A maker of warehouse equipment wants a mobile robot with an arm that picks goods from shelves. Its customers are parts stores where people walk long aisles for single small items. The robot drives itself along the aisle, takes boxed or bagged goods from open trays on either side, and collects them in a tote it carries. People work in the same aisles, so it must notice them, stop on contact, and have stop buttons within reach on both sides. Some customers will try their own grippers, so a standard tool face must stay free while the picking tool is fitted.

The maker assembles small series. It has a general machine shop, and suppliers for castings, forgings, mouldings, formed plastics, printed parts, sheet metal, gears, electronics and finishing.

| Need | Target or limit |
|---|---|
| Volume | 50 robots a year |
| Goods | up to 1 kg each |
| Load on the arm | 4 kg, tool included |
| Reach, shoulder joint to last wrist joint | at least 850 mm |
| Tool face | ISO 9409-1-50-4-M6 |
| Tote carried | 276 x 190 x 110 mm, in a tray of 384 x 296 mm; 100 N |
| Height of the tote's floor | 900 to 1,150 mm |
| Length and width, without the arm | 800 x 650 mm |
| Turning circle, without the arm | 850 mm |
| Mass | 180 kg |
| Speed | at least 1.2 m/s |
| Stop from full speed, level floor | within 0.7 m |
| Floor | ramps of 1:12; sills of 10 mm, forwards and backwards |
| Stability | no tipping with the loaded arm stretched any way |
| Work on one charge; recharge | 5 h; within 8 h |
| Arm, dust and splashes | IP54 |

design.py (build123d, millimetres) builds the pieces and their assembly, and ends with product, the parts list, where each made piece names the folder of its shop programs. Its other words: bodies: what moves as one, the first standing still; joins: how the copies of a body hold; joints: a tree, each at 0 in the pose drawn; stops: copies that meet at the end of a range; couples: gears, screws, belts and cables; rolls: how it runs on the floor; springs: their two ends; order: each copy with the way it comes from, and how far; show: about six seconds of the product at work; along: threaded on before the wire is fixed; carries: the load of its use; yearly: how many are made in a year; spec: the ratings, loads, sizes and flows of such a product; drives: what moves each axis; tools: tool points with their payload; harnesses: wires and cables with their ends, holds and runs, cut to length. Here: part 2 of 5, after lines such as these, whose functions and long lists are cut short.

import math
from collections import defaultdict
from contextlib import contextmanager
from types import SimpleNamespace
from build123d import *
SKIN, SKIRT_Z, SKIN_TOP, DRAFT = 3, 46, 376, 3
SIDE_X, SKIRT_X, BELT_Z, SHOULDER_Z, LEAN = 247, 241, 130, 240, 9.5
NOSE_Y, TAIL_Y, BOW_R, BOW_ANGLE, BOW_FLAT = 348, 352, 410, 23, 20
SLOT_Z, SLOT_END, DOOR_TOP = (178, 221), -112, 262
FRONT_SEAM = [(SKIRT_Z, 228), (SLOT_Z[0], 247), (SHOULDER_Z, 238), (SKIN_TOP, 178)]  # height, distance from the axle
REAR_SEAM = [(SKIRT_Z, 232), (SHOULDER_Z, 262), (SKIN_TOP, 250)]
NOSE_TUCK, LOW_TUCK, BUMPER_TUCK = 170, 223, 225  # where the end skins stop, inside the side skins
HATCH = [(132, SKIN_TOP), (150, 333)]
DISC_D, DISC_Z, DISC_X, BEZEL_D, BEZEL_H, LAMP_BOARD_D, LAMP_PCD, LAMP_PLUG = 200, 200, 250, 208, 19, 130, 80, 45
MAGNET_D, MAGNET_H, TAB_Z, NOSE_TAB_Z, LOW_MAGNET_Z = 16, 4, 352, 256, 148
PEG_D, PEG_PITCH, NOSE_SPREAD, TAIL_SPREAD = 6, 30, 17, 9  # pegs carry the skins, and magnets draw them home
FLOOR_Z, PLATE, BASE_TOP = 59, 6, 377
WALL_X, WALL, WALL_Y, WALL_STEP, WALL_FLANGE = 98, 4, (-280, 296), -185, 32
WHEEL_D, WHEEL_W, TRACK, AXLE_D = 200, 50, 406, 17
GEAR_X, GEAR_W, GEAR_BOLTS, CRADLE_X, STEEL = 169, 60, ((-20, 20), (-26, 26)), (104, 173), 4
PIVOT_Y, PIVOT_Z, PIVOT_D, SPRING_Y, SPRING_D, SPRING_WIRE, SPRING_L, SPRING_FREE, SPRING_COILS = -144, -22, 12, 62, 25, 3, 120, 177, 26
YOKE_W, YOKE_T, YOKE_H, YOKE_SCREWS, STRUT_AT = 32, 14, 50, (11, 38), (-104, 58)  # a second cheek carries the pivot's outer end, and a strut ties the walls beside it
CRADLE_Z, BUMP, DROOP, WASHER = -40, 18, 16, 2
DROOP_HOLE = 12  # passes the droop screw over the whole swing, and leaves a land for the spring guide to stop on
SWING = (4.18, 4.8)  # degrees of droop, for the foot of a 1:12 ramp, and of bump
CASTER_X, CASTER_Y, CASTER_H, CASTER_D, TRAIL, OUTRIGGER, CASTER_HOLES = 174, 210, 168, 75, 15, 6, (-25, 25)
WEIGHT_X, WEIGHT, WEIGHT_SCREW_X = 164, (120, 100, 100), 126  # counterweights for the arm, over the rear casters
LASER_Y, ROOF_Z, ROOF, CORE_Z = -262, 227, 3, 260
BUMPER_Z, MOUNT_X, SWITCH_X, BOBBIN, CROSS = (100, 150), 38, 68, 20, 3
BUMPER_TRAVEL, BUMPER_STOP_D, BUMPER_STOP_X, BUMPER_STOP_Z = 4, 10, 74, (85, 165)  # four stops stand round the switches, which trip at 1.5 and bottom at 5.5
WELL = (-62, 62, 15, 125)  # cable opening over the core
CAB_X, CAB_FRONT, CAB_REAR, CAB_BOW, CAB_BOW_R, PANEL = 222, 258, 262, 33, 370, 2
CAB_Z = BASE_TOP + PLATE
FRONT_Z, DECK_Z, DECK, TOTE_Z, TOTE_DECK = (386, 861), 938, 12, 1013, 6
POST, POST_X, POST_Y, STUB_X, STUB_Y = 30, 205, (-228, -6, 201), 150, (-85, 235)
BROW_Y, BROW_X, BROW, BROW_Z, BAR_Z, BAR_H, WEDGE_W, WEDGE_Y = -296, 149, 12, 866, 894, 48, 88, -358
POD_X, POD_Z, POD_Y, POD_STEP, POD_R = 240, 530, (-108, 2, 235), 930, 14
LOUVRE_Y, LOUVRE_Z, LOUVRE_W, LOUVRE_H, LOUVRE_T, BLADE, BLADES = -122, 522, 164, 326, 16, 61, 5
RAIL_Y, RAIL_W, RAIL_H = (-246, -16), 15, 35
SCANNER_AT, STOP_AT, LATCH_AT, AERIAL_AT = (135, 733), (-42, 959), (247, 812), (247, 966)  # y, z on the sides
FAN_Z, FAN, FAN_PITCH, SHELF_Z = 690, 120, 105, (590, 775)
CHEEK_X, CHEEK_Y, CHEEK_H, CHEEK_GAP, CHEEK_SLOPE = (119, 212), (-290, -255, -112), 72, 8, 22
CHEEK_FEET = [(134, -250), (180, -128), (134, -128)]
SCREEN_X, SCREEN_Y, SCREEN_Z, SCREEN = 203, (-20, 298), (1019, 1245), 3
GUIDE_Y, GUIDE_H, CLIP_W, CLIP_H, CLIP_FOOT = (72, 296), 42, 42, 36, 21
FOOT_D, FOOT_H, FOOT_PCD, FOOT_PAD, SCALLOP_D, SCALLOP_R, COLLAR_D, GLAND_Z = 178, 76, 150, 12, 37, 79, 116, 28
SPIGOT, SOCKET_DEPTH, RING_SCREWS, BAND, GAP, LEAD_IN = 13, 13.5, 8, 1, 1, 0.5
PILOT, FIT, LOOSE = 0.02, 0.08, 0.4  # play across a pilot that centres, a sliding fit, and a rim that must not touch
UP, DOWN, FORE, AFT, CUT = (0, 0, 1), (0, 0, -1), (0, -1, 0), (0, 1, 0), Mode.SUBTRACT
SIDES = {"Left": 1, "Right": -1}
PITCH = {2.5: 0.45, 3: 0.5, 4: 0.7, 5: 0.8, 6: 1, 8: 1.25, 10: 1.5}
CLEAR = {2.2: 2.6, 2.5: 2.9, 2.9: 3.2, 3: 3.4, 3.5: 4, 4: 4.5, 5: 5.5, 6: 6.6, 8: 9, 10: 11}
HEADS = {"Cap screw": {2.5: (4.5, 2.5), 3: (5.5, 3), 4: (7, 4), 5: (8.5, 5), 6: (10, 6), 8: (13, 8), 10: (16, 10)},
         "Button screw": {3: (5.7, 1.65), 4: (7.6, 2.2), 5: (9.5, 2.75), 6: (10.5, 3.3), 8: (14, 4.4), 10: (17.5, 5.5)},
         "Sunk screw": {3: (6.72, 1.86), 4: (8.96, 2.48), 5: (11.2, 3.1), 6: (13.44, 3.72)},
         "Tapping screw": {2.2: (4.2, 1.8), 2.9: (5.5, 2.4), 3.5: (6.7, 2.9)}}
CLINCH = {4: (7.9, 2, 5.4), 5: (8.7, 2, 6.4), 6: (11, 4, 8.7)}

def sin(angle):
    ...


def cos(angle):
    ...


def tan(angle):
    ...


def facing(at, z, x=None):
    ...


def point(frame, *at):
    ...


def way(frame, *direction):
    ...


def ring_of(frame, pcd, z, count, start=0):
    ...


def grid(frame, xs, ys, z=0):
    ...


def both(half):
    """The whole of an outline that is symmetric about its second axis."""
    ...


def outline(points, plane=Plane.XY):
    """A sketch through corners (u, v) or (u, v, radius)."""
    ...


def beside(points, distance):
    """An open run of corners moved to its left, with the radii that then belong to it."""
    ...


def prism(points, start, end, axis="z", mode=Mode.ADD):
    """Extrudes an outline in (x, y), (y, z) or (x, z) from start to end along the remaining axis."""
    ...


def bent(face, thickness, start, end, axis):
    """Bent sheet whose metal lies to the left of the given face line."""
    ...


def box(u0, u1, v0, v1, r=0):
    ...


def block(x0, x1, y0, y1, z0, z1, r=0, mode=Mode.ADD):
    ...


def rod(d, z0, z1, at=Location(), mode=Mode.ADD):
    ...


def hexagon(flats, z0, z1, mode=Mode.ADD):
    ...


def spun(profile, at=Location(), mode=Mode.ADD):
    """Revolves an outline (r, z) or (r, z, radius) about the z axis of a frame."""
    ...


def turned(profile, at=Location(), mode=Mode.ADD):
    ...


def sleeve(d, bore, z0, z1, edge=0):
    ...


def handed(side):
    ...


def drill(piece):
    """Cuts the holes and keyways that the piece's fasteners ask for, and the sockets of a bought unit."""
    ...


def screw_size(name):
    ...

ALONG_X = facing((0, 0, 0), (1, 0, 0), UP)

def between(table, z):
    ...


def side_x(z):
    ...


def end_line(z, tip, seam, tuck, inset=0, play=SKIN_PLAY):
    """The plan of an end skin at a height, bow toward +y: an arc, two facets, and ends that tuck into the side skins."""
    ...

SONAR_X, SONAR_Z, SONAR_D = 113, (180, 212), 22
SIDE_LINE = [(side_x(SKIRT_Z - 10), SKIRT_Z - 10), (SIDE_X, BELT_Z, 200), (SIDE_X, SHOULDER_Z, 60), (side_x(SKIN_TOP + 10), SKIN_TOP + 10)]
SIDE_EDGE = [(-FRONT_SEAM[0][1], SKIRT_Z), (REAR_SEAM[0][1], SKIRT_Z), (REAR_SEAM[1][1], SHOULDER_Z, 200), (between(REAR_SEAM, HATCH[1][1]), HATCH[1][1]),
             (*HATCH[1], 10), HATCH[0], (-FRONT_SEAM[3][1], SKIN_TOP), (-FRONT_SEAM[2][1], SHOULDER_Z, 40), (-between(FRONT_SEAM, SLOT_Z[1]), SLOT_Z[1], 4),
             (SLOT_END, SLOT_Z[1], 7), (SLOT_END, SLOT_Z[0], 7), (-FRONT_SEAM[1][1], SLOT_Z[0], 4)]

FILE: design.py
def make_side_skin(side):
    with BuildPart() as part:
        bent(SIDE_LINE, SKIN, -TAIL_Y, TAIL_Y, "y")
        prism(SIDE_EDGE, 0, DISC_X, "x", Mode.INTERSECT)
        rod(BEZEL_D + 0.4, 0, DISC_X, facing((0, 0, DISC_Z), (1, 0, 0)), CUT)
        handed(side)
    return part.part


def make_hatch():
    (y0, z0), (y1, z1) = HATCH
    with BuildPart() as part:  # flat; its y runs up the sloping side from the magnet
        prism([(y, (z - TAB_Z) / cos(LEAN), r) for y, z, r in
               ((y0 + 2, z0 - 1, 0), (y1 + 1, z1 + 1, 9), (between(REAR_SEAM, z1), z1 + 1, 2), (between(REAR_SEAM, z0), z0 - 1, 2))], -SKIN / 2, SKIN / 2)
    return part.part


def make_light_bezel():
    r, slot = BEZEL_D / 2, (SLOT_Z[1] - SLOT_Z[0]) / 2 - 1.5
    with BuildPart() as part:  # x points to the nose, where a wing closes the laser slot
        spun([(0, 0), (r, 0), (r, BEZEL_H - 1, 1), (DISC_D / 2 + 1.5, BEZEL_H - 1), (DISC_D / 2 + 1.5, BEZEL_H - SKIN), (r - 9, BEZEL_H - SKIN), (r - 4, 2, 1), (0, 2)])
        prism([(r - 1, 12.5), (r + 8, 12.5), (r + 34, -24), (r + 31, -24), (r + 6, 10), (r - 1, 10)], -slot, slot, "y")
        for at in ring_of(Location(), LAMP_PCD, 0, 4, 45):
            rod(8, 0, 7, at)
        for s in (1, -1):
            block(-9, 9, s * LAMP_PLUG - 8, s * LAMP_PLUG + 8, 0, 2, 3, CUT)
        drill("Light bezel")
    return part.part


ON_SKIN = Rot(0, -LEAN - 90, 0)


def make_skin_tab():
    top, face = BASE_TOP - PLATE - TAB_Z, -MAGNET_H / cos(LEAN)
    with BuildPart() as part:  # the origin lies on the skin, x outward
        bent([(face + 12 * tan(LEAN), -12), (face - top * tan(LEAN), top, 4), (-42, top)], 2, -PEG_PITCH / 2 - 8, PEG_PITCH / 2 + 8, "y")
        with BuildSketch(Plane(ON_SKIN)):
            with GridLocations(0, PEG_PITCH, 1, 2):
                SlotOverall(PEG_D + 2, PEG_D + 1, 90)
        extrude(amount=2 * MAGNET_H, mode=CUT)
        drill("Skin tab")
    return part.part


def make_nose_tab():
    foot, face = ROOF_Z + ROOF - NOSE_TAB_Z, -MAGNET_H / cos(LEAN)
    with BuildPart() as part:  # stands on the roof of the laser slot
        bent([(-38, foot), (face - foot * tan(LEAN), foot, 4), (face - 12 * tan(LEAN), 12)], 2, -17, 17, "y")
        drill("Nose tab")
    return part.part


def make_skin_peg():
    with BuildPart() as part:
        spun([(0, 0), (PEG_D, 0), (PEG_D, 2), (PEG_D / 2, 2, 1), (PEG_D / 2, MAGNET_H + 2), (PEG_D / 4, MAGNET_H + 6), (0, MAGNET_H + 6)])
    return part.part


STRIKE_Y, STRIKE_Z, DOOR_MAGNET_Z = TAIL_Y - SKIN - MAGNET_H - 0.09, (122, 150), (142, 200)


def make_door_strike():
    x = WALL_X + PANEL
    with BuildPart() as part:  # a bar across the battery bay, which takes the door's magnets
        bent(both([(x, WALL_Y[1] - 26), (x, STRIKE_Y - 22, 4), (40, STRIKE_Y, 4)]), PANEL, STRIKE_Z[0] - 12, STRIKE_Z[1] + 12, "z")
        prism(box(-16, 16, STRIKE_Z[1], DOOR_MAGNET_Z[1] + 14, 4), STRIKE_Y - PANEL, STRIKE_Y, "y")
        drill("Door strike")
    return part.part


CROSS_Y = WALL_Y[0] - CROSS
CARRIER_Y = BOBBIN + CROSS - CROSS_Y


def make_bumper_carrier():
    with BuildPart() as part:
        rod(2 * (BOW_R - SKIN - 0.1), BELT_Z + 1, BUMPER_Z[1] + 11, Pos(0, NOSE_Y - BOW_R, 0))
        block(-100, 100, CARRIER_Y, NOSE_Y, 0, SKIN_TOP, mode=Mode.INTERSECT)
        block(12 - MOUNT_X, MOUNT_X - 12, CARRIER_Y + 5, NOSE_Y - 13, 0, SKIN_TOP, 7, CUT)
        drill("Bumper carrier")
    return part.part


def make_bumper_plate():
    (low, high), bottom, top = BUMPER_Z, BUMPER_STOP_Z[0] - 6, BUMPER_STOP_Z[1] + 6
    with BuildPart() as part:  # stands astride the low laser and presses the four switches
        prism(both([(98, top, 6), (98, high - 20, 6), (BUMPER_STOP_X + 8, bottom, 6), (MOUNT_X - 11, bottom, 4), (MOUNT_X - 11, low + 17, 6)]), CARRIER_Y - CROSS, CARRIER_Y, "y")
        drill("Bumper plate")
    return part.part


# ======== Base: chassis
FLOOR_TOP, WALL_TOP = FLOOR_Z + PLATE, BASE_TOP - PLATE


def make_floor_plate():
    with BuildPart() as part:
        prism(both([(WALL_X, WALL_Y[1] + 24, 6), (WALL_X, WALL_Y[0] - 20, 10), (45, 16 - NOSE_Y, 10)]), 0, PLATE)
        block(-20, 20, -150, -120, 0, PLATE, 6, CUT)
        drill("Floor plate")
    return part.part


def make_wall(name):
    bend = WALL + 5
    with BuildPart() as part:
        bent([(WALL_X - WALL_FLANGE, FLOOR_TOP), (WALL_X, FLOOR_TOP, bend), (WALL_X, WALL_TOP - WALL, bend - WALL), (WALL_X + WALL_FLANGE, WALL_TOP - WALL)], WALL, *WALL_Y, "y")
        prism(box(-NOSE_Y, WALL_STEP, CASTER_H + OUTRIGGER - 1, 2 * BASE_TOP, 8), 0, SIDE_X, "x", CUT)
        prism(box(25, 215, 296, 342, 10), 0, SIDE_X, "x", CUT)
        prism(box(-160, -85, 245, 335, 15), 0, SIDE_X, "x", CUT)
        handed(SIDES[name])
        drill(f"{name} wall")
    return part.part


def make_cross_plate():
    x, y, low = WALL_X - WALL, CROSS_Y, BUMPER_Z[0]
    with BuildPart() as part:
        bent([(-x, y + 32), (-x, y, 7), (x, y, 7), (x, y + 32)], CROSS, BUMPER_STOP_Z[0] - 7, BUMPER_STOP_Z[1] + 7, "z")
        prism(box(-12, 12, 0, low + 8, 6), y, y + CROSS, "y", CUT)
        drill("Cross plate")
    return part.part


def make_outrigger():
    reach, top = SIDE_X - SKIN - MAGNET_H - WALL_X, CASTER_H + OUTRIGGER
    with BuildPart() as part:  # carries a caster; its tongue takes a magnet of the side skin
        bent([(reach, top - 38), (reach, top, OUTRIGGER + 7.5), (0, top, OUTRIGGER + 7.5), (0, top - 66)], OUTRIGGER, -40, 40, "y")
        for s in (1, -1):
            block(CASTER_X - WALL_X + 38, 2 * reach, s * MAGNET_D / 2, s * 60, 0, top, 5, CUT)
        drill("Outrigger")
    return part.part


def make_counterweight(piece, size):
    with BuildPart() as part:
        Box(*size)
        drill(piece)
    return part.part


def make_slot_plate(piece, z, thickness):
    line = end_line(z, NOSE_Y, FRONT_SEAM, -SLOT_END + 30, SKIN + (4 if piece == "Slot roof" else 9))
    with BuildPart() as part:  # the dark floor and roof of the laser slot
        prism(line, 0, thickness)
        block(-WALL_X - 1, WALL_X + 1, 0, 1 - WALL_STEP, 0, thickness, 0, CUT)
        if piece == "Slot roof":
            rod(98, 0, thickness, Pos(0, -LASER_Y, 0), CUT)
        else:
            block(-WALL_X - 1, WALL_X + 1, 0, 10 - WALL_STEP, 0, thickness, 0, CUT)
        drill(piece)
    return part.part


def make_top_plate():
    front = end_line(SKIN_TOP, NOSE_Y, FRONT_SEAM, NOSE_TUCK, SKIN + 2)
    with BuildPart() as part:
        prism([*end_line(SKIN_TOP, TAIL_Y, REAR_SEAM, LOW_TUCK, SKIN + 2), *((-x, -y, *r) for x, y, *r in front)], 0, PLATE)
        block(*WELL, 0, PLATE, 15, CUT)
        block(-75, 75, -190, -30, 0, PLATE, 20, CUT)
        drill("Top plate")
    return part.part


def make_core_shelf():
    x = WALL_X - WALL
    with BuildPart() as part:
        bent([(-x, 28), (-x, 0, 4), (x, 0, 4), (x, 28)], PANEL, -48, 268, "y")
        drill("Core shelf")
    return part.part


# ======== Base: drives and casters. A drive's origin is the middle of the axle line
SPRING_X, SPRING_TOP = sum(CRADLE_X) / 2, CRADLE_Z + STEEL + SPRING_L
YOKE_X = CRADLE_X[1] + 1.3
PIVOT_L, PIVOT_R = YOKE_X + YOKE_T + 6 - WALL_X - 0.3, (PIVOT_D - 0.05) / 2
PIVOT_PROFILE = [(0, 0), (PIVOT_R, 0, 0.3), (PIVOT_R, PIVOT_L, 0.3), (0, PIVOT_L)]
GUIDE_PROFILE = [(0, BUMP), (8.5, BUMP, 0.3), (8.5, SPRING_L, 0.3), (0, SPRING_L)]


def make_drive_bracket(name):
    front, low, top, edge = PIVOT_Y - 42, PIVOT_Z - 18, SPRING_TOP - 8, PIVOT_Y - YOKE_W / 2 - 4
    with BuildPart() as part:
        bent([(SPRING_X + 20, SPRING_TOP + STEEL), (WALL_X, SPRING_TOP + STEEL, 2 * STEEL), (WALL_X, low)], STEEL, front, 118, "y")
        prism([(front, -26, 4), (edge, low, 6), (PIVOT_Y + 18, low, 6), (PIVOT_Y + 40, -24, 6), (118, -24), (118, 2 * SPRING_TOP), (SPRING_Y - 17, 2 * SPRING_TOP),
               (SPRING_Y - 17, top), (PIVOT_Y + 20, top, 6), (edge, YOKE_H + 4, 4), (edge, 2, 4), (front, 2, 4)], 0, SIDE_X, "x", Mode.INTERSECT)
        prism(box(-78, 40, -2, 48, 12), 0, SIDE_X, "x", CUT)
        handed(SIDES[name])
        drill(f"{name} drive bracket")
    return part.part


def make_pivot_cheek():
    x, low = YOKE_X - WALL_X - STEEL, PIVOT_Z - 16
    with BuildPart() as part:  # x points outward from the bracket and y up; it reaches over the swing arm's nose
        prism([(0, 0), (x, 0, 5.5), (x, low), (x + YOKE_T, low), (x + YOKE_T, 12, 6), (YOKE_T, 24, 8), (YOKE_T, YOKE_H), (0, YOKE_H)], -YOKE_W / 2, YOKE_W / 2)
        drill("Pivot cheek")
    return part.part


def make_swing_arm(name):
    with BuildPart() as part:
        bent([(CRADLE_X[0], 16), (CRADLE_X[0], CRADLE_Z, 2 * STEEL), (CRADLE_X[1], CRADLE_Z, 2 * STEEL), (CRADLE_X[1], 34)], STEEL, PIVOT_Y - 16, SPRING_Y + 18, "y")
        prism([(PIVOT_Y - 17, PIVOT_Z + 15), (PIVOT_Y + 22, PIVOT_Z + 15), (-36, 35), (PIVOT_Y - 17, 35)], 0, SIDE_X, "x", CUT)
        prism([(-18.2, 40), (-18.2, -18.2, 18.2), (18.2, -18.2, 18.2), (18.2, 40)], GEAR_X, SIDE_X, "x", CUT)
        rod(DROOP_HOLE, CRADLE_Z, 0, Pos(SPRING_X, SPRING_Y + 0.5, 0), CUT)
        handed(SIDES[name])
        drill(f"{name} swing arm")
    return part.part


def make_droop_screw():
    neck = BUMP + STEEL + DROOP + WASHER
    with BuildPart() as part:
        turned([(0, -neck - 11), (3, -neck - 11, 0.5), (3, -neck), (4, -neck), (4, 0), (6.5, 0), (6.5, 5.5, 0.5), (0, 5.5)])
        hexagon(4, 2, 5.5, CUT)
    return part.part


def make_pivot_bush():
    with BuildPart() as part:
        rod(20, 0, 1)
        rod(14, -6, 0)
        Hole(PIVOT_D / 2 + 0.01)
    return part.part


def make_gearmotor():
    upright = facing((0, 0, -GEAR_W / 2), (1, 0, 0))
    with BuildPart() as part:  # z is the output, x is up: bevel gear case, motor, brake and encoder
        block(-31, 36, -33, 33, -GEAR_W, 0, 8)
        rod(36, 0, 3)
        turned([(0, 36), (26, 36), (26, 60), (29, 60), (29, 140), (27, 140), (27, 178, 3), (0, 178)], upright)
        rod(AXLE_D + 3.1, -30, 3, mode=CUT)
        rod(32.1, -24.05, -7.95, mode=CUT)
        drill("Gearmotor")
    return part.part


HUB_Z = TRACK / 2 - WHEEL_W / 2 - GEAR_X


def make_gearmotor_shaft():
    with BuildPart() as part:
        turned([(0, -29), (AXLE_D / 2 + 1.5, -29), (AXLE_D / 2 + 1.5, HUB_Z), (AXLE_D / 2, HUB_Z), (AXLE_D / 2, HUB_Z + 35.5, LEAD_IN), (0, HUB_Z + 35.5)])
        rod(32, -24, -8)
        block(0, AXLE_D / 2 + 2, -2.5, 2.5, HUB_Z + 3, HUB_Z + 32)  # key 5 x 5, DIN 6885
        drill("Gearmotor shaft")
    return part.part


def make_wheel_hub():
    with BuildPart() as part:
        spun([(0, 0), (20, 0), (20, 18, 3), (64, 18, 3), (64, 0), (70, 0), (70, WHEEL_W), (64, WHEEL_W), (64, 26, 3), (20, 26, 3), (20, 36), (0, 36)])
        Hole(AXLE_D / 2 + 0.015)
        with PolarLocations(43, 6):
            Hole(11)
        block(0, AXLE_D / 2 + 2.3, -2.52, 2.52, 0, WHEEL_W, mode=CUT)
    return part.part


def make_tyre():
    with BuildPart() as part:
        spun([(70, 0), (WHEEL_D / 2, 0, 14), (WHEEL_D / 2, WHEEL_W, 14), (70, WHEEL_W)])
    return part.part


def make_caster_mount():
    with BuildPart() as part:
        block(-33, 33, -33, 33, CASTER_H - 5, CASTER_H, 6)
        rod(42, 92, CASTER_H - 5)
        rod(16.1, 92, 140, mode=CUT)
        rod(30.1, 99.95, 110.05, mode=CUT)
        drill("Caster mount")
    return part.part


CASTER_AXLE = facing((0, TRAIL, CASTER_D / 2), (1, 0, 0))


def make_caster_fork():
    with BuildPart() as part:
        prism([(-20, 86), (TRAIL - 8, CASTER_D / 2 - 10, 7), (TRAIL + 12, CASTER_D / 2 - 10, 7), (22, 86)], -17, 17, "x")
        block(-14, 14, -40, 60, 0, 82, mode=CUT)
        rod(44, 86, 91)
        rod(16, 91, 139)
        rod(30, 100, 110)
        rod(8, -19, 19, CASTER_AXLE)
    return part.part


def make_caster_wheel():
    with BuildPart() as part:
        spun([(4.05, -13.8), (10, -13.8), (12, -8), (26, -8), (28, -12), (CASTER_D / 2, -12, 7), (CASTER_D / 2, 12, 7), (28, 12), (26, 8), (12, 8), (10, 13.8), (4.05, 13.8)])
    return part.part


# ======== Bought units. Cases: width, depth, height, and the axis along which their two mounting flanges stand out
CASES = {"Core": (164, 280, 84, "y"), "Arm battery": (260, 130, 160, "x"), "Arm controller": (330, 240, 130, "x"), "Vision computer": (190, 180, 66, "y"),
         "Network switch": (100, 80, 32, "y"), "Converter": (70, 160, 40, "y"), "Safety controller": (110, 90, 75, "y"), "Contactor": (50, 60, 70, "y"),
         "Arm charger": (56, 110, 40, "y"), "Brake chopper": (70, 100, 40, "y"), "Inrush limiter": (50, 60, 40, "y"),
         "Charge collector": (90, 70, 16, "x"), "Speaker": (56, 56, 34, "x"), "Bumper switch": (18, 20, 14, "y")}
EAR, EAR_T, SHORT_EARS = 14, 3, {"Bumper switch": 8}


def flanges(w, d, axis, ear=EAR):
    x, y = w / 2 + ear * (axis == "x"), d / 2 + ear * (axis == "y")
    block(-x, x, -y, y, 0, EAR_T, 3)


def make_case(piece):
    w, d, h, axis = CASES[piece]
    with BuildPart() as part:
        block(-w / 2, w / 2, -d / 2, d / 2, 0, h, 3)
        flanges(w, d, axis, SHORT_EARS.get(piece, EAR))
        if piece in ("Vision computer", "Converter", "Arm charger", "Brake chopper", "Arm controller"):
            with BuildSketch(Plane.XY.offset(h)):
                with GridLocations(12, 0, int(w / 12) - 1, 1):
                    Rectangle(7, d)
            extrude(amount=-6, mode=CUT)
        if piece == "Speaker":
            spun([(0, h - 7), (8, h - 9), (24, h), (0, h)], mode=CUT)
        if piece == "Bumper switch":
            rod(6, h, BOBBIN - 0.5)
        if piece == "Charge collector":
            for s in (1, -1):
                block(s * 8, s * 38, -28, 28, h, h + 3, 4)
        drill(piece)
    return part.part


BATTERY, BATTERY_STEP = (176, 360, 180), 40


def make_base_battery():
    w, d, h = BATTERY
    with BuildPart() as part:
        block(-w / 2, w / 2, -d / 2, d / 2, WALL, WALL + h, 8)
        block(-50, 50, d / 2 - 30, d / 2 + 20, 0, WALL, 4)
        block(-w, w, d / 2 - BATTERY_STEP, d, WALL + h - BATTERY_STEP, 2 * h, mode=CUT)  # its plugs lie in this step, behind the door
        prism(box(-50, 50, h - 78, h - 50, 10), d / 2 - 25, d / 2, "y", CUT)  # hand grip
        drill("Base battery")
    return part.part


def make_main_laser():
    with BuildPart() as part:  # upside down; it scans 35 below the face on which it stands
        block(-53, 53, -53, 53, 0, 104, 10)
        spun([(0, 0), (47, 0), (47, -8), (38, -50, 4), (0, -50)])
        drill("Main laser")
    return part.part


def make_low_laser():
    with BuildPart() as part:
        flanges(44, 40, "x")
        spun([(0, 0), (17, 0), (20, 20), (0, 20)])
        block(-22, 22, -20, 20, 20, 46, 5)
        drill("Low laser")
    return part.part


def make_sonar():
    with BuildPart() as part:  # a sender and a receiver; x is up and z points aft
        block(-28, 28, -15, 15, -40, 0, 3)
        for s in (1, -1):
            turned([(0, 0), (9, 0), (9, 18, 1), (0, 18)], Pos(s * (SONAR_Z[1] - SONAR_Z[0]) / 2, 0, 0))
        drill("Sonar")
    return part.part


def make_bobbin():
    with BuildPart() as part:
        spun([(0, 0), (10, 0), (10, 2), (5, BOBBIN / 2, 6), (10, BOBBIN - 2), (10, BOBBIN), (3, BOBBIN), (3, BOBBIN + 15), (0, BOBBIN + 15)])
        drill("Rubber mount")
    return part.part


def make_vacuum_pump():
    with BuildPart() as part:
        flanges(76, 150, "y")
        rod(60, -75, 15, facing((0, 0, 32), AFT))
        block(-36, 36, 15, 75, 0, 92, 8)
        rod(12, 92, 102, Pos(0, 45, 0))
        drill("Vacuum pump")
    return part.part


# ======== Cabinet: frame
DECK_UNDER, PANEL_X = DECK_Z - DECK, CAB_X + PANEL
POST_CORE, POST_SLOT = 5, 9


def bow_line(corner, back):
    """The outer face of a bowed panel, bow toward +y, with a return on each side."""
    return both([(CAB_X, back), (CAB_X, corner, 2 * PANEL), (0, corner + CAB_X * tan(CAB_BOW), CAB_BOW_R)])


def post_section():
    h = POST / 2
    slot = [(h, 4.1), (h - 2.2, 4.1), (h - 2.2, 8.25), (h - 4.9, 8.25), (h - POST_SLOT, 4.15)]
    side = [(h, 1 - h), *((x, -y) for x, y in slot), *reversed(slot), (h, h - 1)]
    return [(round(x * cos(a) - y * sin(a), 2), round(x * sin(a) + y * cos(a), 2)) for a in (0, 90, 180, 270) for x, y in side]


def make_post(piece, length):
    with BuildPart() as part:  # 30 x 30 profile with slots of 8
        prism(post_section(), 0, length)
        rod(POST_CORE, 0, length, mode=CUT)
        drill(piece)
    return part.part


def make_cabinet_floor():
    front = beside(bow_line(CAB_FRONT, 100), PANEL)
    with BuildPart() as part:
        prism([*beside(bow_line(CAB_REAR, 100), PANEL), *((-x, -y, *r) for x, y, *r in front)], 0, PLATE)
        block(-CAB_X - RAIL_W, CAB_X + RAIL_W, RAIL_Y[1] - 45, RAIL_Y[1], 0, PLATE, 3)
        block(*WELL, 0, PLATE, 15, CUT)
        drill("Cabinet floor")
    return part.part


def make_deck():
    x = CAB_X - PANEL - 1
    with BuildPart() as part:
        prism(both([(x, CAB_REAR - 6, 6), (x, 2 - CAB_FRONT, 4), (BROW_X, BROW_Y, 4), (FOOT_D / 2, BROW_Y, 6), (FOOT_D / 2 - 20, WEDGE_Y + 22, 20), (WEDGE_W / 2, WEDGE_Y, 6)]), 0, DECK)
        block(-175, 175, -55, 205, 0, DECK, 25, CUT)  # cable way
        drill("Deck")
    return part.part


def make_tote_deck():
    with BuildPart() as part:
        prism(bow_line(CAB_REAR, POD_Y[0]), 0, TOTE_DECK)
        block(-100, 100, 2 * POD_Y[0], SCREEN_Y[0] - 25, 0, TOTE_DECK, 12, CUT)
        drill("Tote deck")
    return part.part


def make_brow_plate():
    end = BAR_Z - BAR_H / 2 - DECK_UNDER
    with BuildPart() as part:
        prism(both([(BROW_X, 0), (BROW_X, end), (WEDGE_EAR, end), (WEDGE_EAR, BROW_Z - DECK_UNDER)]), 0, BROW, "y")
        drill("Brow plate")
    return part.part


WEDGE_EAR, WEDGE_EAR_T = 70, 6
WEDGE_SIDE = [(0, 0), (WEDGE_Y - BROW_Y, 0), (WEDGE_Y - BROW_Y, -18), (-22, BROW_Z - DECK_UNDER), (0, BROW_Z - DECK_UNDER)]


def make_wedge():
    with BuildPart() as part:
        prism(WEDGE_SIDE, -WEDGE_W / 2, WEDGE_W / 2, "x")
        block(-WEDGE_EAR, WEDGE_EAR, -WEDGE_EAR_T, 0, BROW_Z - DECK_UNDER, 0)
        drill("Wedge")
    return part.part


def make_corner_bar():
    back, x = POST_Y[0] - POST / 2, POST_X + POST / 2 - 1
    with BuildPart() as part:
        prism([(112, BROW_Y + BROW), (BROW_X + 6, BROW_Y + BROW), (x, back - 14), (x, back), (x - POST, back), (BROW_X - 8, BROW_Y + BROW + 20, 12), (112, BROW_Y + BROW + 20)], -BAR_H / 2, BAR_H / 2)
        drill("Corner bar")
    return part.part


SHELF_EDGE, SHELF_END, TIE_DROP = 15, 270, -16


def make_shelf():
    x = POST_X - POST / 2
    with BuildPart() as part:  # carries its load at the rear, against the arm's weight
        bent([(x, -30), (x, 0, 4), (-x, 0, 4), (-x, -30)], PANEL, POST_Y[0] - 15, SHELF_END, "y")
        block(20 - x, x - 20, -CAB_FRONT, SHELF_EDGE + 7, -PANEL, 0, 2, CUT)
        bent([(SHELF_EDGE + 8, 0), (SHELF_EDGE, 0, 4), (SHELF_EDGE, -26)], PANEL, 50 - x, x - 50, "x")
        with Locations((0, SHELF_EDGE, TIE_DROP)), GridLocations(25, 0, 11, 1), GridLocations(8, 0, 2, 1):  # slots for cable ties
            Box(3, 3 * PANEL, 8, mode=CUT)
        drill("Shelf")
    return part.part


# ======== Cabinet: panels and fittings
def make_front_panel():
    back = -POST_Y[0] - POST / 2
    with BuildPart() as part:
        bent(bow_line(CAB_FRONT, back), PANEL, FRONT_Z[0], DECK_UNDER, "z")
        block(-CAB_X, CAB_X, CAB_FRONT - 6, NOSE_Y, FRONT_Z[1], DECK_Z, mode=CUT)
        drill("Front panel")
    return part.part


DOOR_LIFT = 15  # over the keepers, with the latches shut


def make_rear_panel():
    with BuildPart() as part:
        bent(bow_line(CAB_REAR, POST_Y[2] - POST / 2), PANEL, FRONT_Z[0], TOTE_Z - TOTE_DECK - 1, "z")
        block(-CAB_X, CAB_X, 0, POST_Y[2] + POST / 2 + 1, 465, TOTE_Z, mode=CUT)
        block(-CAB_X, CAB_X, 0, POD_Y[2] + 1, TOTE_Z - DOOR_LIFT - 1, TOTE_Z, mode=CUT)
        drill("Rear panel")
    return part.part


PANEL_SEAM = POST_Y[1] - 9


def make_vent_panel():
    with BuildPart() as part:
        prism(box(4 - CAB_FRONT, PANEL_SEAM - 2, CAB_Z + RAIL_H + 5, DECK_UNDER + 2, 2), -PANEL / 2, PANEL / 2, "x")
        for d, y, z in ((FAN - 6, LOUVRE_Y, FAN_Z), (14, -100, 898)):
            rod(d, -PANEL, PANEL, Pos(0, y, z) * ALONG_X, CUT)
        drill("Vent panel")
    return part.part


def make_side_panel():
    with BuildPart() as part:
        prism(box(PANEL_SEAM, POD_Y[2] - 3, CAB_Z + 1, DECK_UNDER + 2, 2), -PANEL / 2, PANEL / 2, "x")
        for d, y, z in ((24, *SCANNER_AT), (14, 60, 508), (14, 137, 508)):
            rod(d, -PANEL, PANEL, Pos(0, y, z) * ALONG_X, CUT)
        drill("Side panel")
    return part.part


def make_pod(name):
    top = TOTE_Z + PANEL
    with BuildPart() as part:
        bent([(POD_X, POD_Z), (POD_X, top, POD_R + PANEL), (SCREEN_X - 2, top)], PANEL, POD_Y[0], POD_Y[2], "y")
        block(0, SIDE_X, POD_Y[0], POD_Y[1] + 7, POD_Z, POD_STEP, mode=CUT)
        bent([(PANEL_X + 1, POD_Y[1]), (POD_X, POD_Y[1], 2 * PANEL), (POD_X, POD_Y[1] + 8)], PANEL, POD_Z, POD_STEP - 3, "z")
        rod(104, 0, SIDE_X, Pos(0, *SCANNER_AT) * ALONG_X, CUT)
        rod(22.3, 0, SIDE_X, Pos(0, *STOP_AT) * ALONG_X, CUT)  # IEC 60947-5-1 button hole
        handed(SIDES[name])
        drill(f"{name} pod")
    return part.part


def make_louvre():
    w, t = LOUVRE_W / 2, LOUVRE_T
    with BuildPart() as part:  # x is up and z outward; each blade opens downward
        loft([outline(box(0, LOUVRE_H, -w, w, 4)), outline(box(6, LOUVRE_H - 20, 4 - w, w - 4, 3), Plane.XY.offset(t))])
        block(16, LOUVRE_H - 34, 14 - w, w - 14, 0, t - 9, 3, CUT)
        for k in range(BLADES):
            x = 16 + (k + 1) * BLADE
            if k < BLADES - 1:
                prism([(x - 26, t), (x, t), (x, t - 7), (x - 5, t - 7)], 7 - w, w - 7, "y", CUT)
                block(x - 5, x, 14 - w, w - 14, 0, t, mode=CUT)
            block(x - BLADE + 3, x - 30, 14 - w, w - 14, 0, t - 2, mode=CUT)
        block(0, 17, 22 - w, w - 22, 0, t - 9, mode=CUT)
        drill("Louvre")
    return part.part


def make_rail():
    with BuildPart() as part:
        prism(box(-RAIL_W / 2, RAIL_W / 2, -RAIL_H / 2, RAIL_H / 2, 3), *RAIL_Y, "y")
        prism(box(2 - RAIL_W / 2, RAIL_W / 2 - 2, 2 - RAIL_H / 2, RAIL_H / 2 - 2, 1), *RAIL_Y, "y", CUT)
        drill("Rail")
    return part.part


def make_rail_plug():
    with BuildPart() as part:
        prism(box(-RAIL_W / 2, RAIL_W / 2, -RAIL_H / 2, RAIL_H / 2, 3), -4, 0, "y")
        prism(box(2 - RAIL_W / 2, RAIL_W / 2 - 2, 2 - RAIL_H / 2, RAIL_H / 2 - 2, 1), 0, 10, "y")
    return part.part


SEAL_STRIP, SEAL_RUNS = (4, 18), {"Long edge seal": (FRONT_Z[0], LATCH_AT[1] - 16), "Short edge seal": (LATCH_AT[1] + 16, AERIAL_AT[1] - 12)}


def make_edge_seal(piece):
    with BuildPart() as part:
        Box(*SEAL_STRIP, SEAL_RUNS[piece][1] - SEAL_RUNS[piece][0], align=(Align.CENTER, Align.CENTER, Align.MIN))
    return part.part


CHEEK_NOSE, EDGING, STICK_BED = 25, 3, 16  # the bed keeps the hand stick from rolling out, and its button, turned forward, under the shoulder's sweep
CHEEK_KNEE = CHEEK_Y[0] + (CHEEK_H - CHEEK_NOSE) / tan(CHEEK_SLOPE)
STICK_SEAT = Pos(150, CHEEK_Y[0], CHEEK_NOSE) * Rot(CHEEK_SLOPE, 0, 0) * Pos(0, 88, -STICK_BED)
STICK = (48, 112, 20)


def cheek_body(wall):
    (x0, x1), (inner, outer, rear) = CHEEK_X, CHEEK_Y
    with BuildPart() as part:
        prism([(x0 + wall, inner + 1.5 * wall, 3), (x1 - wall, outer + wall, 3), (x1 - wall, rear - wall, 3), (x0 + wall, rear - wall, 3)], CHEEK_GAP, CHEEK_H)
        prism([(inner, 0), (inner, CHEEK_NOSE - 2 * wall), (CHEEK_KNEE, CHEEK_H - 2 * wall, 20), (rear, CHEEK_H - 2 * wall), (rear, 0)], x0, x1, "x", Mode.INTERSECT)
    return part.part


def stick_bed(wall):
    w, d, _ = STICK
    x, y = w / 2 + 0.4 + wall, d / 2 + wall
    return outline(box(-x, x, -y, y + 0.6, 16 + wall), Plane(STICK_SEAT).offset(-wall))


def make_cheek(name):
    with BuildPart() as part:
        add(cheek_body(0))
        with BuildPart(mode=CUT):
            add(cheek_body(2.5))
            for foot in CHEEK_FEET:
                rod(10, 0, CHEEK_H, Pos(*foot), CUT)
            if name == "Left":
                extrude(stick_bed(2.5), 2 * STICK_BED, dir=way(STICK_SEAT, *UP), mode=CUT)
        for foot in CHEEK_FEET:
            rod(10, 0, CHEEK_GAP, Pos(*foot))
        if name == "Left":
            extrude(stick_bed(0), 2 * STICK_BED, dir=way(STICK_SEAT, *UP), mode=CUT)
        handed(SIDES[name])
        drill(f"{name} cheek")
    return part.part


def make_cheek_skirt():
    (x0, x1), (inner, outer, rear) = CHEEK_X, CHEEK_Y
    with BuildPart() as part:
        bent(beside([(x0, inner), (x1, outer, 7), (x1, rear)], -1), CHEEK_GAP - 1, -CHEEK_GAP / 2, CHEEK_GAP / 2, "z")
        block(0, x0, 2 * inner, 0, -CHEEK_GAP, CHEEK_GAP, mode=CUT)
    return part.part


def make_cheek_edging():
    inner, _, rear = CHEEK_Y
    with BuildPart() as part:
        bent(beside([(rear, CHEEK_H), (CHEEK_KNEE, CHEEK_H, 20), (inner, CHEEK_NOSE, 10), (inner, 0)], -1), 10, -EDGING / 2, EDGING / 2, "x")
    return part.part


def make_screen(piece, width):
    with BuildPart() as part:  # x along the screen, y outward
        prism(box(-width / 2, width / 2, 0, SCREEN_Z[1] - SCREEN_Z[0], 2), -SCREEN / 2, SCREEN / 2, "y")
        if piece == "Front screen":
            prism(box(-155, 155, -20, 32, 4), -SCREEN, SCREEN, "y", CUT)
        drill(piece)
    return part.part


def make_angle(piece, width, height):
    with BuildPart() as part:  # its foot points along +y
        bent([(0, height), (0, 0, 4), (CLIP_FOOT, 0)], 2, -width / 2, width / 2, "x")
        drill(piece)
    return part.part


def make_tote(w, d, h):
    with BuildPart() as part:
        loft([outline(box(3 - w / 2, w / 2 - 3, 3 - d / 2, d / 2 - 3, 10)), outline(box(-w / 2, w / 2, -d / 2, d / 2, 12), Plane.XY.offset(h))])
        block(5 - w / 2, w / 2 - 5, 5 - d / 2, d / 2 - 5, 2.5, h, 8, CUT)
    return part.part


def make_fan():
    with BuildPart() as part:
        block(-FAN / 2, FAN / 2, -FAN / 2, FAN / 2, 0, 25, 6)
        rod(FAN - 5, 0, 25, mode=CUT)
        rod(42, 0, 24)
        with PolarLocations(39, 4, 45):
            Box(40, 4, 3, align=(Align.CENTER, Align.CENTER, Align.MIN))
        with Locations((0, 0, 14)), PolarLocations(36, 7):
            Box(38, 24, 1.5, rotation=(40, 0, 0))
        for d in range(56, FAN - 5, 16):
            turned(sleeve(d + 3, d, 23.5, 25))
        with Locations((0, 0, 24)), PolarLocations(39, 4, 45):
            Box(40, 2, 2)
        drill("Fan")
    return part.part

def make_side_laser():
    with BuildPart() as part:
        spun([(0, 0), (39, 0), (39, 36, 5), (28, 40, 4), (23, 62, 3), (0, 62)])
        drill("Side laser")
    return part.part


def make_laser_guard():
    with BuildPart() as part:  # x points aft, into the scanner's blind sector
        spun([(40, 0), (50, 0), (50, 18, 2), (40, 18)])
        spun([(0, 64), (42, 64, 1), (42, 69, 3), (0, 69)])
        prism([(41, 17), (49, 17), (49, 58, 6), (40, 68), (34, 68), (34, 64), (41, 58)], -14, 14, "y")
        drill("Laser guard")
    return part.part


def make_stop_head():
    with BuildPart() as part:
        spun([(0, 0), (13, 0), (13, 10, 2), (20, 14, 1), (20, 22, 4), (0, 25)])
    return part.part


def make_stop_collar():
    with BuildPart() as part:
        turned([(0, -16), (11, -16), (11, 0), (15, 0), (15, 10, 1), (0, 10)])
    return part.part


def make_stop_contacts():
    with BuildPart() as part:
        rod(30, 0, 16)
        block(-15, 15, -15, 15, 16, 40, 2)
        rod(22, 0, 15, mode=CUT)
        drill("Stop contacts")
    return part.part


def make_stick():
    w, d, h = STICK
    with BuildPart() as part:
        block(-w / 2, w / 2, -d / 2, d / 2, 0, h, 16)
        fillet(part.edges().group_by(Axis.Z)[-1], 5)
        with Locations((0, 26, h)), GridLocations(16, 14, 2, 3):
            Cylinder(4.5, 2)
        drill("Hand stick")
    return part.part


def make_stick_button():
    with BuildPart() as part:
        spun([(0, 0), (13, 0), (16, 6), (15, 18, 3), (0, 19)])
    return part.part


def make_aerial():
    with BuildPart() as part:  # z is its stud, x is up
        rod(6, -9, 0)
        rod(11, 0, 34)
        spun([(0, 0), (4.5, 0), (3.5, 84, 2), (0, 84)], facing((0, 0, 29), (cos(4), 0, sin(4))))
    return part.part


def make_aerial_nut():
    with BuildPart() as part:
        hexagon(9, 0, 3)
        Hole(3)
    return part.part


SPINDLE_D, SPINDLE_SQUARE, HOOK, HOOK_Z = 8, 5.6, 3, -37


def make_latch():
    with BuildPart() as part:  # y points forward and z outward
        block(-14, 14, -9, 9, 0, 19, 3)
        rod(SPINDLE_D + 0.1, 0, 19, mode=CUT)
        block(-1.5, 7.3, -7.3, 7.3, 13.95, 17.05, mode=CUT)
        drill("Latch")
    return part.part


def make_latch_handle():
    with BuildPart() as part:
        block(-6, 6, -7, 36, 19.2, 24, 4)
        rod(SPINDLE_D, HOOK_Z + HOOK / 2, 21)
        block(0, 7, -1.5, 1.5, 14, 17)
        with Locations((0, 0, HOOK_Z + 0.2)):
            Box(SPINDLE_SQUARE, SPINDLE_SQUARE, HOOK)
        drill("Latch handle")
    return part.part


def make_latch_hook():
    reach = LATCH_AT[0] - POST_Y[2]
    with BuildPart() as part:  # drops over a screw's head on the post
        block(-8, 13, -8, reach + 13, -HOOK / 2, HOOK / 2, 4)
        block(-9, 5, reach - 7, reach + 5.5, -HOOK, HOOK, mode=CUT)
        Box(SPINDLE_SQUARE + FIT, SPINDLE_SQUARE + FIT, HOOK, mode=CUT)
    return part.part


def make_keypad():
    with BuildPart() as part:  # on, off and brake release
        block(-33, 33, -12, 12, 0, 1.5, 4)
        with Locations((0, 0, 1.5)), GridLocations(21, 0, 3, 1):
            Cylinder(7, 1)
        rod(7, -8, 0)
    return part.part


# ======== Where each copy goes, what holds it, and the order of assembly. Screws in the arm, drives and casters get thread locker
PLACES, (BODIES, HOLES, KEYWAYS, SOCKETS, SLOT_NUTS) = {}, (defaultdict(list) for _ in range(5))
JOINS, JOINTS, COUPLES, STOPS, DRIVES, SPRINGS, WHEELS, ORDER = [], [], [], [], [], [], [], []
BENCHES, BENCH_OF, KEEPERS, SADDLES, FLIP = [ORDER], {}, {}, {}, Rot(180, 0, 0)


def piece_of(name):
    return name.rpartition("-")[0]


def body_of(name):
    return next(body for body, names in BODIES.items() if name in names)


def place(piece, body, at):
    name = f"{piece}-{sum(piece_of(n) == piece for n in PLACES) + 1}"
    PLACES[name] = at
    BODIES[body].append(name)
    return name


def step(names, come=None, after=None, travel=600, **more):
    """A step of the order; after puts it right behind the step of that copy."""
    bench = BENCH_OF[after] if after else BENCHES[-1]
    at = next(k + 1 for k, s in enumerate(bench) if after in s.get("put", ())) if after else len(bench)
    bench.insert(at, {"put": list(names), **({"from": list(come), "travel": travel} if come else {}), **more})
    BENCH_OF.update({name: bench for name in names})


def put(piece, body, at=Location(), come=None, join=None, **more):
    name = place(piece, body, at)
    step([name], come, **more)
    if join:
        JOINS.append([name, *join])
    return name


@contextmanager
def aside(name, come=None, **more):
    BENCHES.append([])
    yield
    steps = BENCHES.pop()
    BENCHES[-1].append({"group": name, "steps": steps})
    step([f"@{name}"], come, **more)


def hole(name, mouth, d, depth, through=True, tap=0, pitch=0, thread=0, sink=0, recess=None, ream=False):
    """A hole in the piece of that copy; the mouth's z points out of it."""
    local = PLACES[name].inverse() * mouth
    middle = Vector(point(local, 0, 0, -depth / 2))
    for h in HOLES[piece_of(name)]:
        if (h.middle - middle).length < 0.05 or (Vector(h.at) - local.position).length < 0.05 and h.d == d:
            h.depth, h.thread = max(h.depth, round(depth, 2)), max(h.thread, thread)
            break
    else:
        HOLES[piece_of(name)].append(SimpleNamespace(at=point(local, 0, 0, 0), along=way(local, *DOWN), middle=middle, d=d, depth=round(depth, 2), through=through,
                                                     tap=tap, pitch=pitch, thread=thread or round(depth, 2), sink=sink, recess=recess, ream=ream))


def tapped(name, mouth, d, engaged, wall=None, pitch=None):
    pitch = pitch or PITCH[d]
    thread = math.ceil(2 * engaged + 3.2 * pitch) / 2
    hole(name, mouth, round(d - pitch, 2), wall or thread + math.ceil(4 * pitch) / 2, bool(wall), d, pitch, wall or thread)


def screws(piece, seats, through, into, wall=None, recess=0, nut=None, nut_path=None):
    """Screws on their seats. They pass through (copy, thickness) and end in a tapped hole, or in the named nut behind or inside the last copy."""
    kind, d, length = screw_size(piece)
    body, head = body_of(into), HEADS[kind][d][0]
    sets, nuts = defaultdict(list), defaultdict(list)
    for seat in seats:
        deep, out = 0, tuple(way(seat, *UP))
        for k, (name, thickness) in enumerate(through):
            if name:
                hole(name, seat * Pos(0, 0, -deep), CLEAR[d], thickness, sink=head if kind == "Sunk screw" and not k else 0,
                     recess=(head + 1, recess) if recess and not k else None)
            deep += thickness
        mouth = seat * Pos(0, 0, -deep)
        if nut == "Slot nut":
            nuts[UP].append(place("Slot nut", body, facing(mouth.position, out, UP)))
        elif nut:
            hole(into, mouth, CLEAR[d] if nut == "Nut" else CLINCH[d][2], wall)
            nuts[tuple(way(seat, *DOWN))].append(name := place(f"{nut} M{d:g}", body, mouth * Pos(0, 0, -wall) * FLIP))
            JOINS.extend([[name, into, "press"]] if nut == "Clinch nut" else [])
        elif kind == "Tapping screw":
            hole(into, mouth, round(0.79 * d, 1), wall or length - deep + 1, bool(wall))
        elif "tandoff" not in into:
            tapped(into, mouth, d, length - deep, wall)
        sets[out].append(place(piece, body, seat))
    for come, names in sets.items():
        step(names, come, travel=length + recess + 4)
    for come, names in nuts.items():
        if nut == "Slot nut":
            SLOT_NUTS[into] += names
        elif nut_path:
            for name in names:
                step([name], path=nut_path)
        else:
            step(names, come, None if nut == "Nut" else into, max(10, length - deep - wall + 2))
    return [name for names in sets.values() for name in names]


def set_screw(piece, hub, body, frame, hub_d, shaft_d):
    _, d, length = screw_size(piece)
    tapped(hub, frame * ALONG_X * Pos(0, 0, hub_d / 2), d, length, (hub_d - shaft_d) / 2)
    put(piece, body, frame * ALONG_X * Pos(0, 0, shaft_d / 2 + length), way(frame, 1, 0, 0))


def hinge(name, on, moves, at, axis, **more):
    JOINTS.append({"name": name, "type": "hinge", "on": on, "moves": moves, "at": list(at), "axis": list(axis), **more})


def mount_case(piece, at, on, screw, wall, nut=None, pairs=2):
    w, d, _, axis = CASES[piece]
    name = put(piece, "base", at, way(at, *UP))
    along, across = (w, d) if axis == "x" else (d, w)
    reach = (along + SHORT_EARS.get(piece, EAR)) / 2
    rows = [reach, -reach], [across / 2 - 16, 16 - across / 2] if pairs > 1 else [0]
    screws(screw, grid(at, *(rows if axis == "x" else rows[::-1]), EAR_T), [(name, EAR_T)], on, wall, nut=nut)
    return name


def fit_saddle(key, on, seat, screw="Button screw M3x8", wall=None):
    SADDLES[key] = put("Tie saddle", body_of(on), seat, way(seat, *UP), travel=20)
    screws(screw, [seat * Pos(0, 0, 2)], [(None, 2)], on, wall)


def on_side(s, x, y, z, out=1):
    """A frame on the left or right side: z outward (or inward), x up."""
    return facing((s * x, y, z), (s * out, 0, 0), UP)


def fit_caster(name, outrigger, at):
    mount, fork = place("Caster mount", "base", at), place("Caster fork", f"{name} fork", at)
    wheel = place("Caster wheel", f"{name} wheel", at * CASTER_AXLE)
    step([mount, fork, wheel], DOWN)
    screws("Cap screw M6x12", [seat * FLIP for seat in grid(at, CASTER_HOLES, CASTER_HOLES, CASTER_H - 5)], [(mount, 5)], outrigger, OUTRIGGER)
    hinge(f"{name} swivel", "base", f"{name} fork", point(at, 0, 0, 100), UP)
    hinge(f"{name} roll", f"{name} fork", f"{name} wheel", point(at * CASTER_AXLE, 0, 0, 0), (1, 0, 0))
    WHEELS.append([f"{name} roll", wheel])


def fit_counterweight(s, outrigger):
    top = CASTER_H + OUTRIGGER
    weight = put("Counterweight", "base", Pos(s * WEIGHT_X, CASTER_Y, top + WEIGHT[2] / 2) * Rot(0, 0, 90 - 90 * s), path=[[0, 0, 5], [s * 200, 0, 0]])
    screws("Cap screw M6x16", [seat * FLIP for seat in grid(Pos(0, CASTER_Y), (s * WEIGHT_SCREW_X,), CASTER_HOLES, CASTER_H)], [(outrigger, OUTRIGGER)], weight)
    for tip in grid(Pos(s * CASTER_X, CASTER_Y), CASTER_HOLES, CASTER_HOLES, top):
        hole(weight, tip * FLIP, 8, 3, False)


def fit_drive(side, s):
    name, z, out, inward = side.lower(), WHEEL_D / 2, (s, 0, 0), (-s, 0, 0)
    swing, wheel, wall = f"{name} swing arm", f"{name} wheel", f"{side} wall-1"
    pivot, seat, gear = on_side(s, WALL_X, PIVOT_Y, z + PIVOT_Z), Pos(s * SPRING_X, SPRING_Y, z + CRADLE_Z + STEEL), on_side(s, GEAR_X, 0, z)
    with aside(f"{name} drive", out):
        bracket = put(f"{side} drive bracket", "base", Pos(0, 0, z))
        put("Pivot shim", "base", pivot * Pos(0, 0, STEEL), out)
        with aside(swing, out):
            arm = put(f"{side} swing arm", swing, Pos(0, 0, z))
            for x, sense in zip(CRADLE_X, (-1, 1)):
                hole(arm, on_side(s, x, PIVOT_Y, z + PIVOT_Z, sense), 14, STEEL, ream=True)
                put("Pivot bush", swing, on_side(s, x, PIVOT_Y, z + PIVOT_Z, sense), (s * sense, 0, 0), (arm, "press"))
            motor, shaft = place("Gearmotor", swing, gear), place("Gearmotor shaft", wheel, gear)
            step([motor, shaft], UP)
            screws("Cap screw M6x16", grid(gear, *GEAR_BOLTS, STEEL), [(arm, STEEL)], motor)
        cheek = put("Pivot cheek", "base", facing((s * (WALL_X + STEEL), PIVOT_Y, z), (0, -s, 0), out), UP)
        pin = put("Pivot pin", "base", facing(point(pivot, 0, 0, 0.3), out, AFT), out)  # lines the cheek up before its screws are tightened
        hole(bracket, pivot * Pos(0, 0, STEEL), PIVOT_D, STEEL, ream=True)
        hole(cheek, pivot * Pos(0, 0, YOKE_X + YOKE_T - WALL_X), PIVOT_D, YOKE_T, ream=True)
        seats = [on_side(s, WALL_X, PIVOT_Y, z + up, -1) for up in YOKE_SCREWS]
        for back, through in zip(seats, (None, YOKE_T)):
            screws("Button screw M8x16", [back], [(bracket, STEEL)], cheek, through)
            hole(wall, back * FLIP, 16, WALL)
        cross, rim = PLACES[cheek] * Pos(YOKE_X + YOKE_T / 2 - WALL_X - STEEL, PIVOT_Z, YOKE_W / 2), (YOKE_W - PIVOT_D) / 2
        hole(pin, cross * Pos(0, 0, -rim), CLEAR[4], PIVOT_D)
        screws("Button screw M4x30", [cross], [(cheek, YOKE_W / 2)], cheek, YOKE_W / 2)
        spring, guide = place("Wheel spring", "base", seat), place("Spring guide", "base", seat)
        step([spring, guide], AFT)
        screws("Cap screw M6x12", [seat * Pos(0, 0, SPRING_L + STEEL)], [(bracket, STEEL)], guide)
        tapped(guide, seat * Pos(0, 0, BUMP) * FLIP, 6, 11)
        droop = put("Washer M8", "base", seat * Pos(0, 0, -STEEL - DROOP - WASHER), DOWN)
        put("Droop screw", "base", PLACES[droop] * FLIP, DOWN)
    screws("Cap screw M6x12", [on_side(s, WALL_X + STEEL, y, z + up) for y, up in ((PIVOT_Y - 30, -13), (PIVOT_Y + 28, 12), (104, 58), (104, -10))], [(bracket, STEEL)], wall, WALL, nut="Clinch nut")
    hub, tyre = place("Wheel hub", wheel, gear * Pos(0, 0, HUB_Z)), place("Tyre", wheel, gear * Pos(0, 0, HUB_Z))
    step([hub, tyre], out)
    put("Washer M6", wheel, gear * Pos(0, 0, HUB_Z + 36), out)
    screws("Cap screw M6x16", [gear * Pos(0, 0, HUB_Z + 38)], [(None, 2.5)], shaft)
    hinge(f"{name} suspension", "base", swing, pivot.position, (1, 0, 0), range=[-SWING[0], SWING[1]])
    hinge(wheel, swing, wheel, (s * TRACK / 2, 0, z), (1, 0, 0))
    STOPS.extend({"joint": f"{name} suspension", "at": at, "between": [arm, stop]} for at, stop in ((-SWING[0], droop), (SWING[1], guide)))
    SPRINGS.append({"copy": spring, "from": ["base", point(seat, 0, 0, SPRING_L)], "to": [swing, point(seat, 0, 0, 0)]})
    DRIVES.append({"joint": wheel, "by": [motor, shaft], "rated": 13, "peak": 35, "speed": 775, "brake": True})
    WHEELS.append([wheel, tyre])


def on_bow(tip, z, angle, along=0):
    """A frame on the inner face of the end skin whose tip lies at that y: x outward, z up."""
    r = BOW_R - SIDE_X + side_x(z) - SKIN - 0.09
    return Rot(0, 0, 180 * (tip < 0)) * Pos(0, abs(tip) - BOW_R, z) * Rot(0, 0, 90 + angle + math.degrees(along / r)) * Pos(r, 0, 0)


def tab_frames(along=0):
    """For each skin, where its upper magnets lie on its inner face, or the pegs beside them."""
    frames = {skin: [on_bow(tip, TAB_Z, angle, along) for angle in (spread, -spread)] for skin, tip, spread in (("Nose", -NOSE_Y, NOSE_SPREAD), ("Rear skin", TAIL_Y, TAIL_SPREAD))}
    for side, s in SIDES.items():
        at = [Pos(s * (side_x(TAB_Z) - SKIN / cos(LEAN)), y, TAB_Z) * Rot(0, 0, 90 - 90 * s) * Pos(0, along, 0) for y in (-125, 100, 188)]
        frames[f"{side} skin"], frames[f"{side} hatch"] = at[:2], at[2:]
    return frames


def fit_chassis():
    floor = put("Floor plate", "base", Pos(0, 0, FLOOR_Z))
    mount_case("Charge collector", Pos(0, -135, FLOOR_Z) * FLIP, floor, "Button screw M4x8", PLATE)
    walls = {s: put(f"{side} wall", "base", come=(s, 0, 0)) for side, s in SIDES.items()}
    for s, wall in walls.items():
        screws("Sunk screw M4x10", grid(Location(), (s * (WALL_X - 22),), (-235, -100, 85, 270), FLOOR_TOP + WALL), [(wall, WALL)], floor, PLATE)
    cross = put("Cross plate", "base", come=FORE)
    for s, wall in walls.items():
        screws("Button screw M5x10", [on_side(s, WALL_X, WALL_Y[0] + 19, z) for z in BUMPER_Z], [(wall, WALL)], cross, CROSS, nut="Clinch nut")
        for z in BUMPER_Z:
            switch = mount_case("Bumper switch", facing((s * SWITCH_X, CROSS_Y, z), FORE, UP), cross, "Cap screw M3x6", CROSS, pairs=1)
            hole(cross, PLACES[switch], 16, CROSS)
        for z in BUMPER_STOP_Z:
            stop = put("Bumper stop", "base", facing((s * BUMPER_STOP_X, CROSS_Y, z), FORE), FORE)
            screws("Button screw M4x10", [PLACES[stop] * Pos(0, 0, -CROSS) * FLIP], [(cross, CROSS)], stop)
    low = put("Low laser", "base", Pos(0, 40 - NOSE_Y, FLOOR_TOP), UP)
    screws("Button screw M4x8", grid(PLACES[low], (-30, 30), (0,), EAR_T), [(low, EAR_T)], floor, PLATE)
    with aside("core", AFT):
        shelf = put("Core shelf", "base", Pos(0, 0, CORE_Z))
        mount_case("Core", Pos(0, 110, CORE_Z + PANEL), shelf, "Button screw M4x8", PANEL, "Clinch nut")
    for (side, s), wall in zip(SIDES.items(), walls.values()):
        screws("Button screw M4x8", [on_side(s, WALL_X, y, CORE_Z + 18) for y in (-20, 240)], [(wall, WALL)], shelf, PANEL, nut="Clinch nut")
        casters = []
        for end, y in (("front", -CASTER_Y), ("rear", CASTER_Y)):
            outrigger = put("Outrigger", "base", Pos(s * WALL_X, y, 0) * Rot(0, 0, 90 - 90 * s), (s, 0, 0))
            screws("Cap screw M6x14", [on_side(s, WALL_X + OUTRIGGER, y + dy, CASTER_H - dz) for dy, dz in ((-26, 48), (26, 48), (0, 26))],
                   [(outrigger, OUTRIGGER)], wall, WALL, nut="Clinch nut")
            casters.append((f"{end} {side.lower()} caster", outrigger, Pos(s * CASTER_X, y, 0)))
        fit_counterweight(s, outrigger)
        sonar = put("Sonar", "base", facing((s * SONAR_X, WALL_Y[1] + 12, sum(SONAR_Z) / 2), AFT, UP), (s, 0, 0))
        screws("Cap screw M4x35", [on_side(s, WALL_X + 30, WALL_Y[1] - 16, z) for z in SONAR_Z], [(sonar, 30)], wall, WALL)
        fit_drive(side, s)
        for caster in casters:
            fit_caster(*caster)
    strut = put("Wall strut", "base", on_side(-1, WALL_X - WALL, STRUT_AT[0], WHEEL_D / 2 + STRUT_AT[1], -1), UP)
    for side, s in SIDES.items():
        screws("Cap screw M6x25", [on_side(s, WALL_X + STEEL, STRUT_AT[0], WHEEL_D / 2 + STRUT_AT[1])], [(f"{side} drive bracket-1", STEEL), (walls[s], WALL)], strut)
    with aside("bumper", FORE):
        skin = put("Bumper", "base", Rot(0, 0, 180))
        carrier = put("Bumper carrier", "base", Rot(0, 0, 180), AFT, (skin, "glue"))
        striker = put("Bumper plate", "base", Rot(0, 0, 180), AFT)
        screws("Button screw M4x16", [facing((s * 88, CROSS - CARRIER_Y, BUMPER_Z[1] - 10), AFT) for s in (1, -1)], [(striker, CROSS)], carrier)
        mounts = []
        for s in (1, -1):
            low, high = (facing((s * MOUNT_X, CROSS_Y, z), FORE) for z in BUMPER_Z)
            tapped(striker, low * Pos(0, 0, BOBBIN) * FLIP, 6, CROSS, CROSS)
            hole(striker, high * Pos(0, 0, BOBBIN) * FLIP, CLEAR[6], CROSS)
            tapped(carrier, high * Pos(0, 0, BOBBIN + CROSS) * FLIP, 6, 15 - CROSS)
            mounts += [put("Rubber mount", "base", at, AFT) for at in (low, high)]
    for mount in mounts:
        screws("Button screw M6x8", [PLACES[mount] * Pos(0, 0, -CROSS) * FLIP], [(cross, CROSS)], mount)
    plate = put("Slot floor", "base", Pos(0, 0, CASTER_H + OUTRIGGER) * Rot(0, 0, 180), path=[[0, 0, 20], [0, -250, 0]])
    for s, outrigger in ((1, "Outrigger-1"), (-1, "Outrigger-3")):
        screws("Button screw M4x8", grid(Location(), (s * CASTER_X,), (-CASTER_Y - 28, 28 - CASTER_Y), CASTER_H + OUTRIGGER + ROOF), [(plate, ROOF)], outrigger, OUTRIGGER)
        for tip in grid(Pos(s * CASTER_X, -CASTER_Y), CASTER_HOLES, CASTER_HOLES, CASTER_H + OUTRIGGER + ROOF):
            hole(plate, tip, CLEAR[6], ROOF)
    battery = put("Base battery", "base", Pos(0, 112, FLOOR_TOP), AFT)
    screws("Button screw M6x10", grid(PLACES[battery], (-36, 36), (BATTERY[1] / 2 + 11,), WALL), [(battery, WALL)], floor, PLATE)
    with aside("top plate", UP):
        top = put("Top plate", "base", Pos(0, 0, WALL_TOP))
        for frames in tab_frames().values():
            for frame in frames:
                tab = put("Skin tab", "base", frame, DOWN)
                screws("Button screw M4x6", [seat * FLIP for seat in grid(frame, (-30,), (-9, 9), WALL_TOP - TAB_Z - 2)], [(tab, 2)], top, PLATE)
    for s, wall in walls.items():
        screws("Sunk screw M6x16", grid(Location(), (s * (WALL_X + 20),), (-160, 270), BASE_TOP), [(top, PLATE)], wall, WALL, nut="Clinch nut")
    with aside("main laser", FORE):
        roof = put("Slot roof", "base", Pos(0, 0, ROOF_Z) * Rot(0, 0, 180))
        laser = put("Main laser", "base", Pos(0, LASER_Y, ROOF_Z + ROOF), UP)
        screws("Button screw M5x8", [seat * FLIP for seat in grid(PLACES[laser], (-43, 43), (-43, 43), -ROOF)], [(roof, ROOF)], laser)
        pillars = []
        for s in (1, -1):
            mount_case("Speaker", Pos(s * 108, -236, ROOF_Z + ROOF), roof, "Button screw M4x8", ROOF, "Clinch nut", 1)
            tab = put("Nose tab", "base", on_bow(-NOSE_Y, NOSE_TAB_Z, s * NOSE_SPREAD), UP)
            screws("Button screw M4x6", [seat * FLIP for seat in grid(PLACES[tab], (-28,), (-9, 9), ROOF_Z - NOSE_TAB_Z)], [(roof, ROOF)], tab, 2)
            for y in (-236, -162):
                pillars.append(put("Roof pillar", "base", Pos(s * 172, y, ROOF_Z + ROOF), UP))
                screws("Button screw M6x12", [PLACES[pillars[-1]] * Pos(0, 0, -ROOF) * FLIP], [(roof, ROOF)], pillars[-1])
    for pillar in pillars:
        screws("Sunk screw M6x16", [PLACES[pillar] * Pos(0, 0, BASE_TOP - ROOF_Z - ROOF)], [(top, PLATE)], pillar)
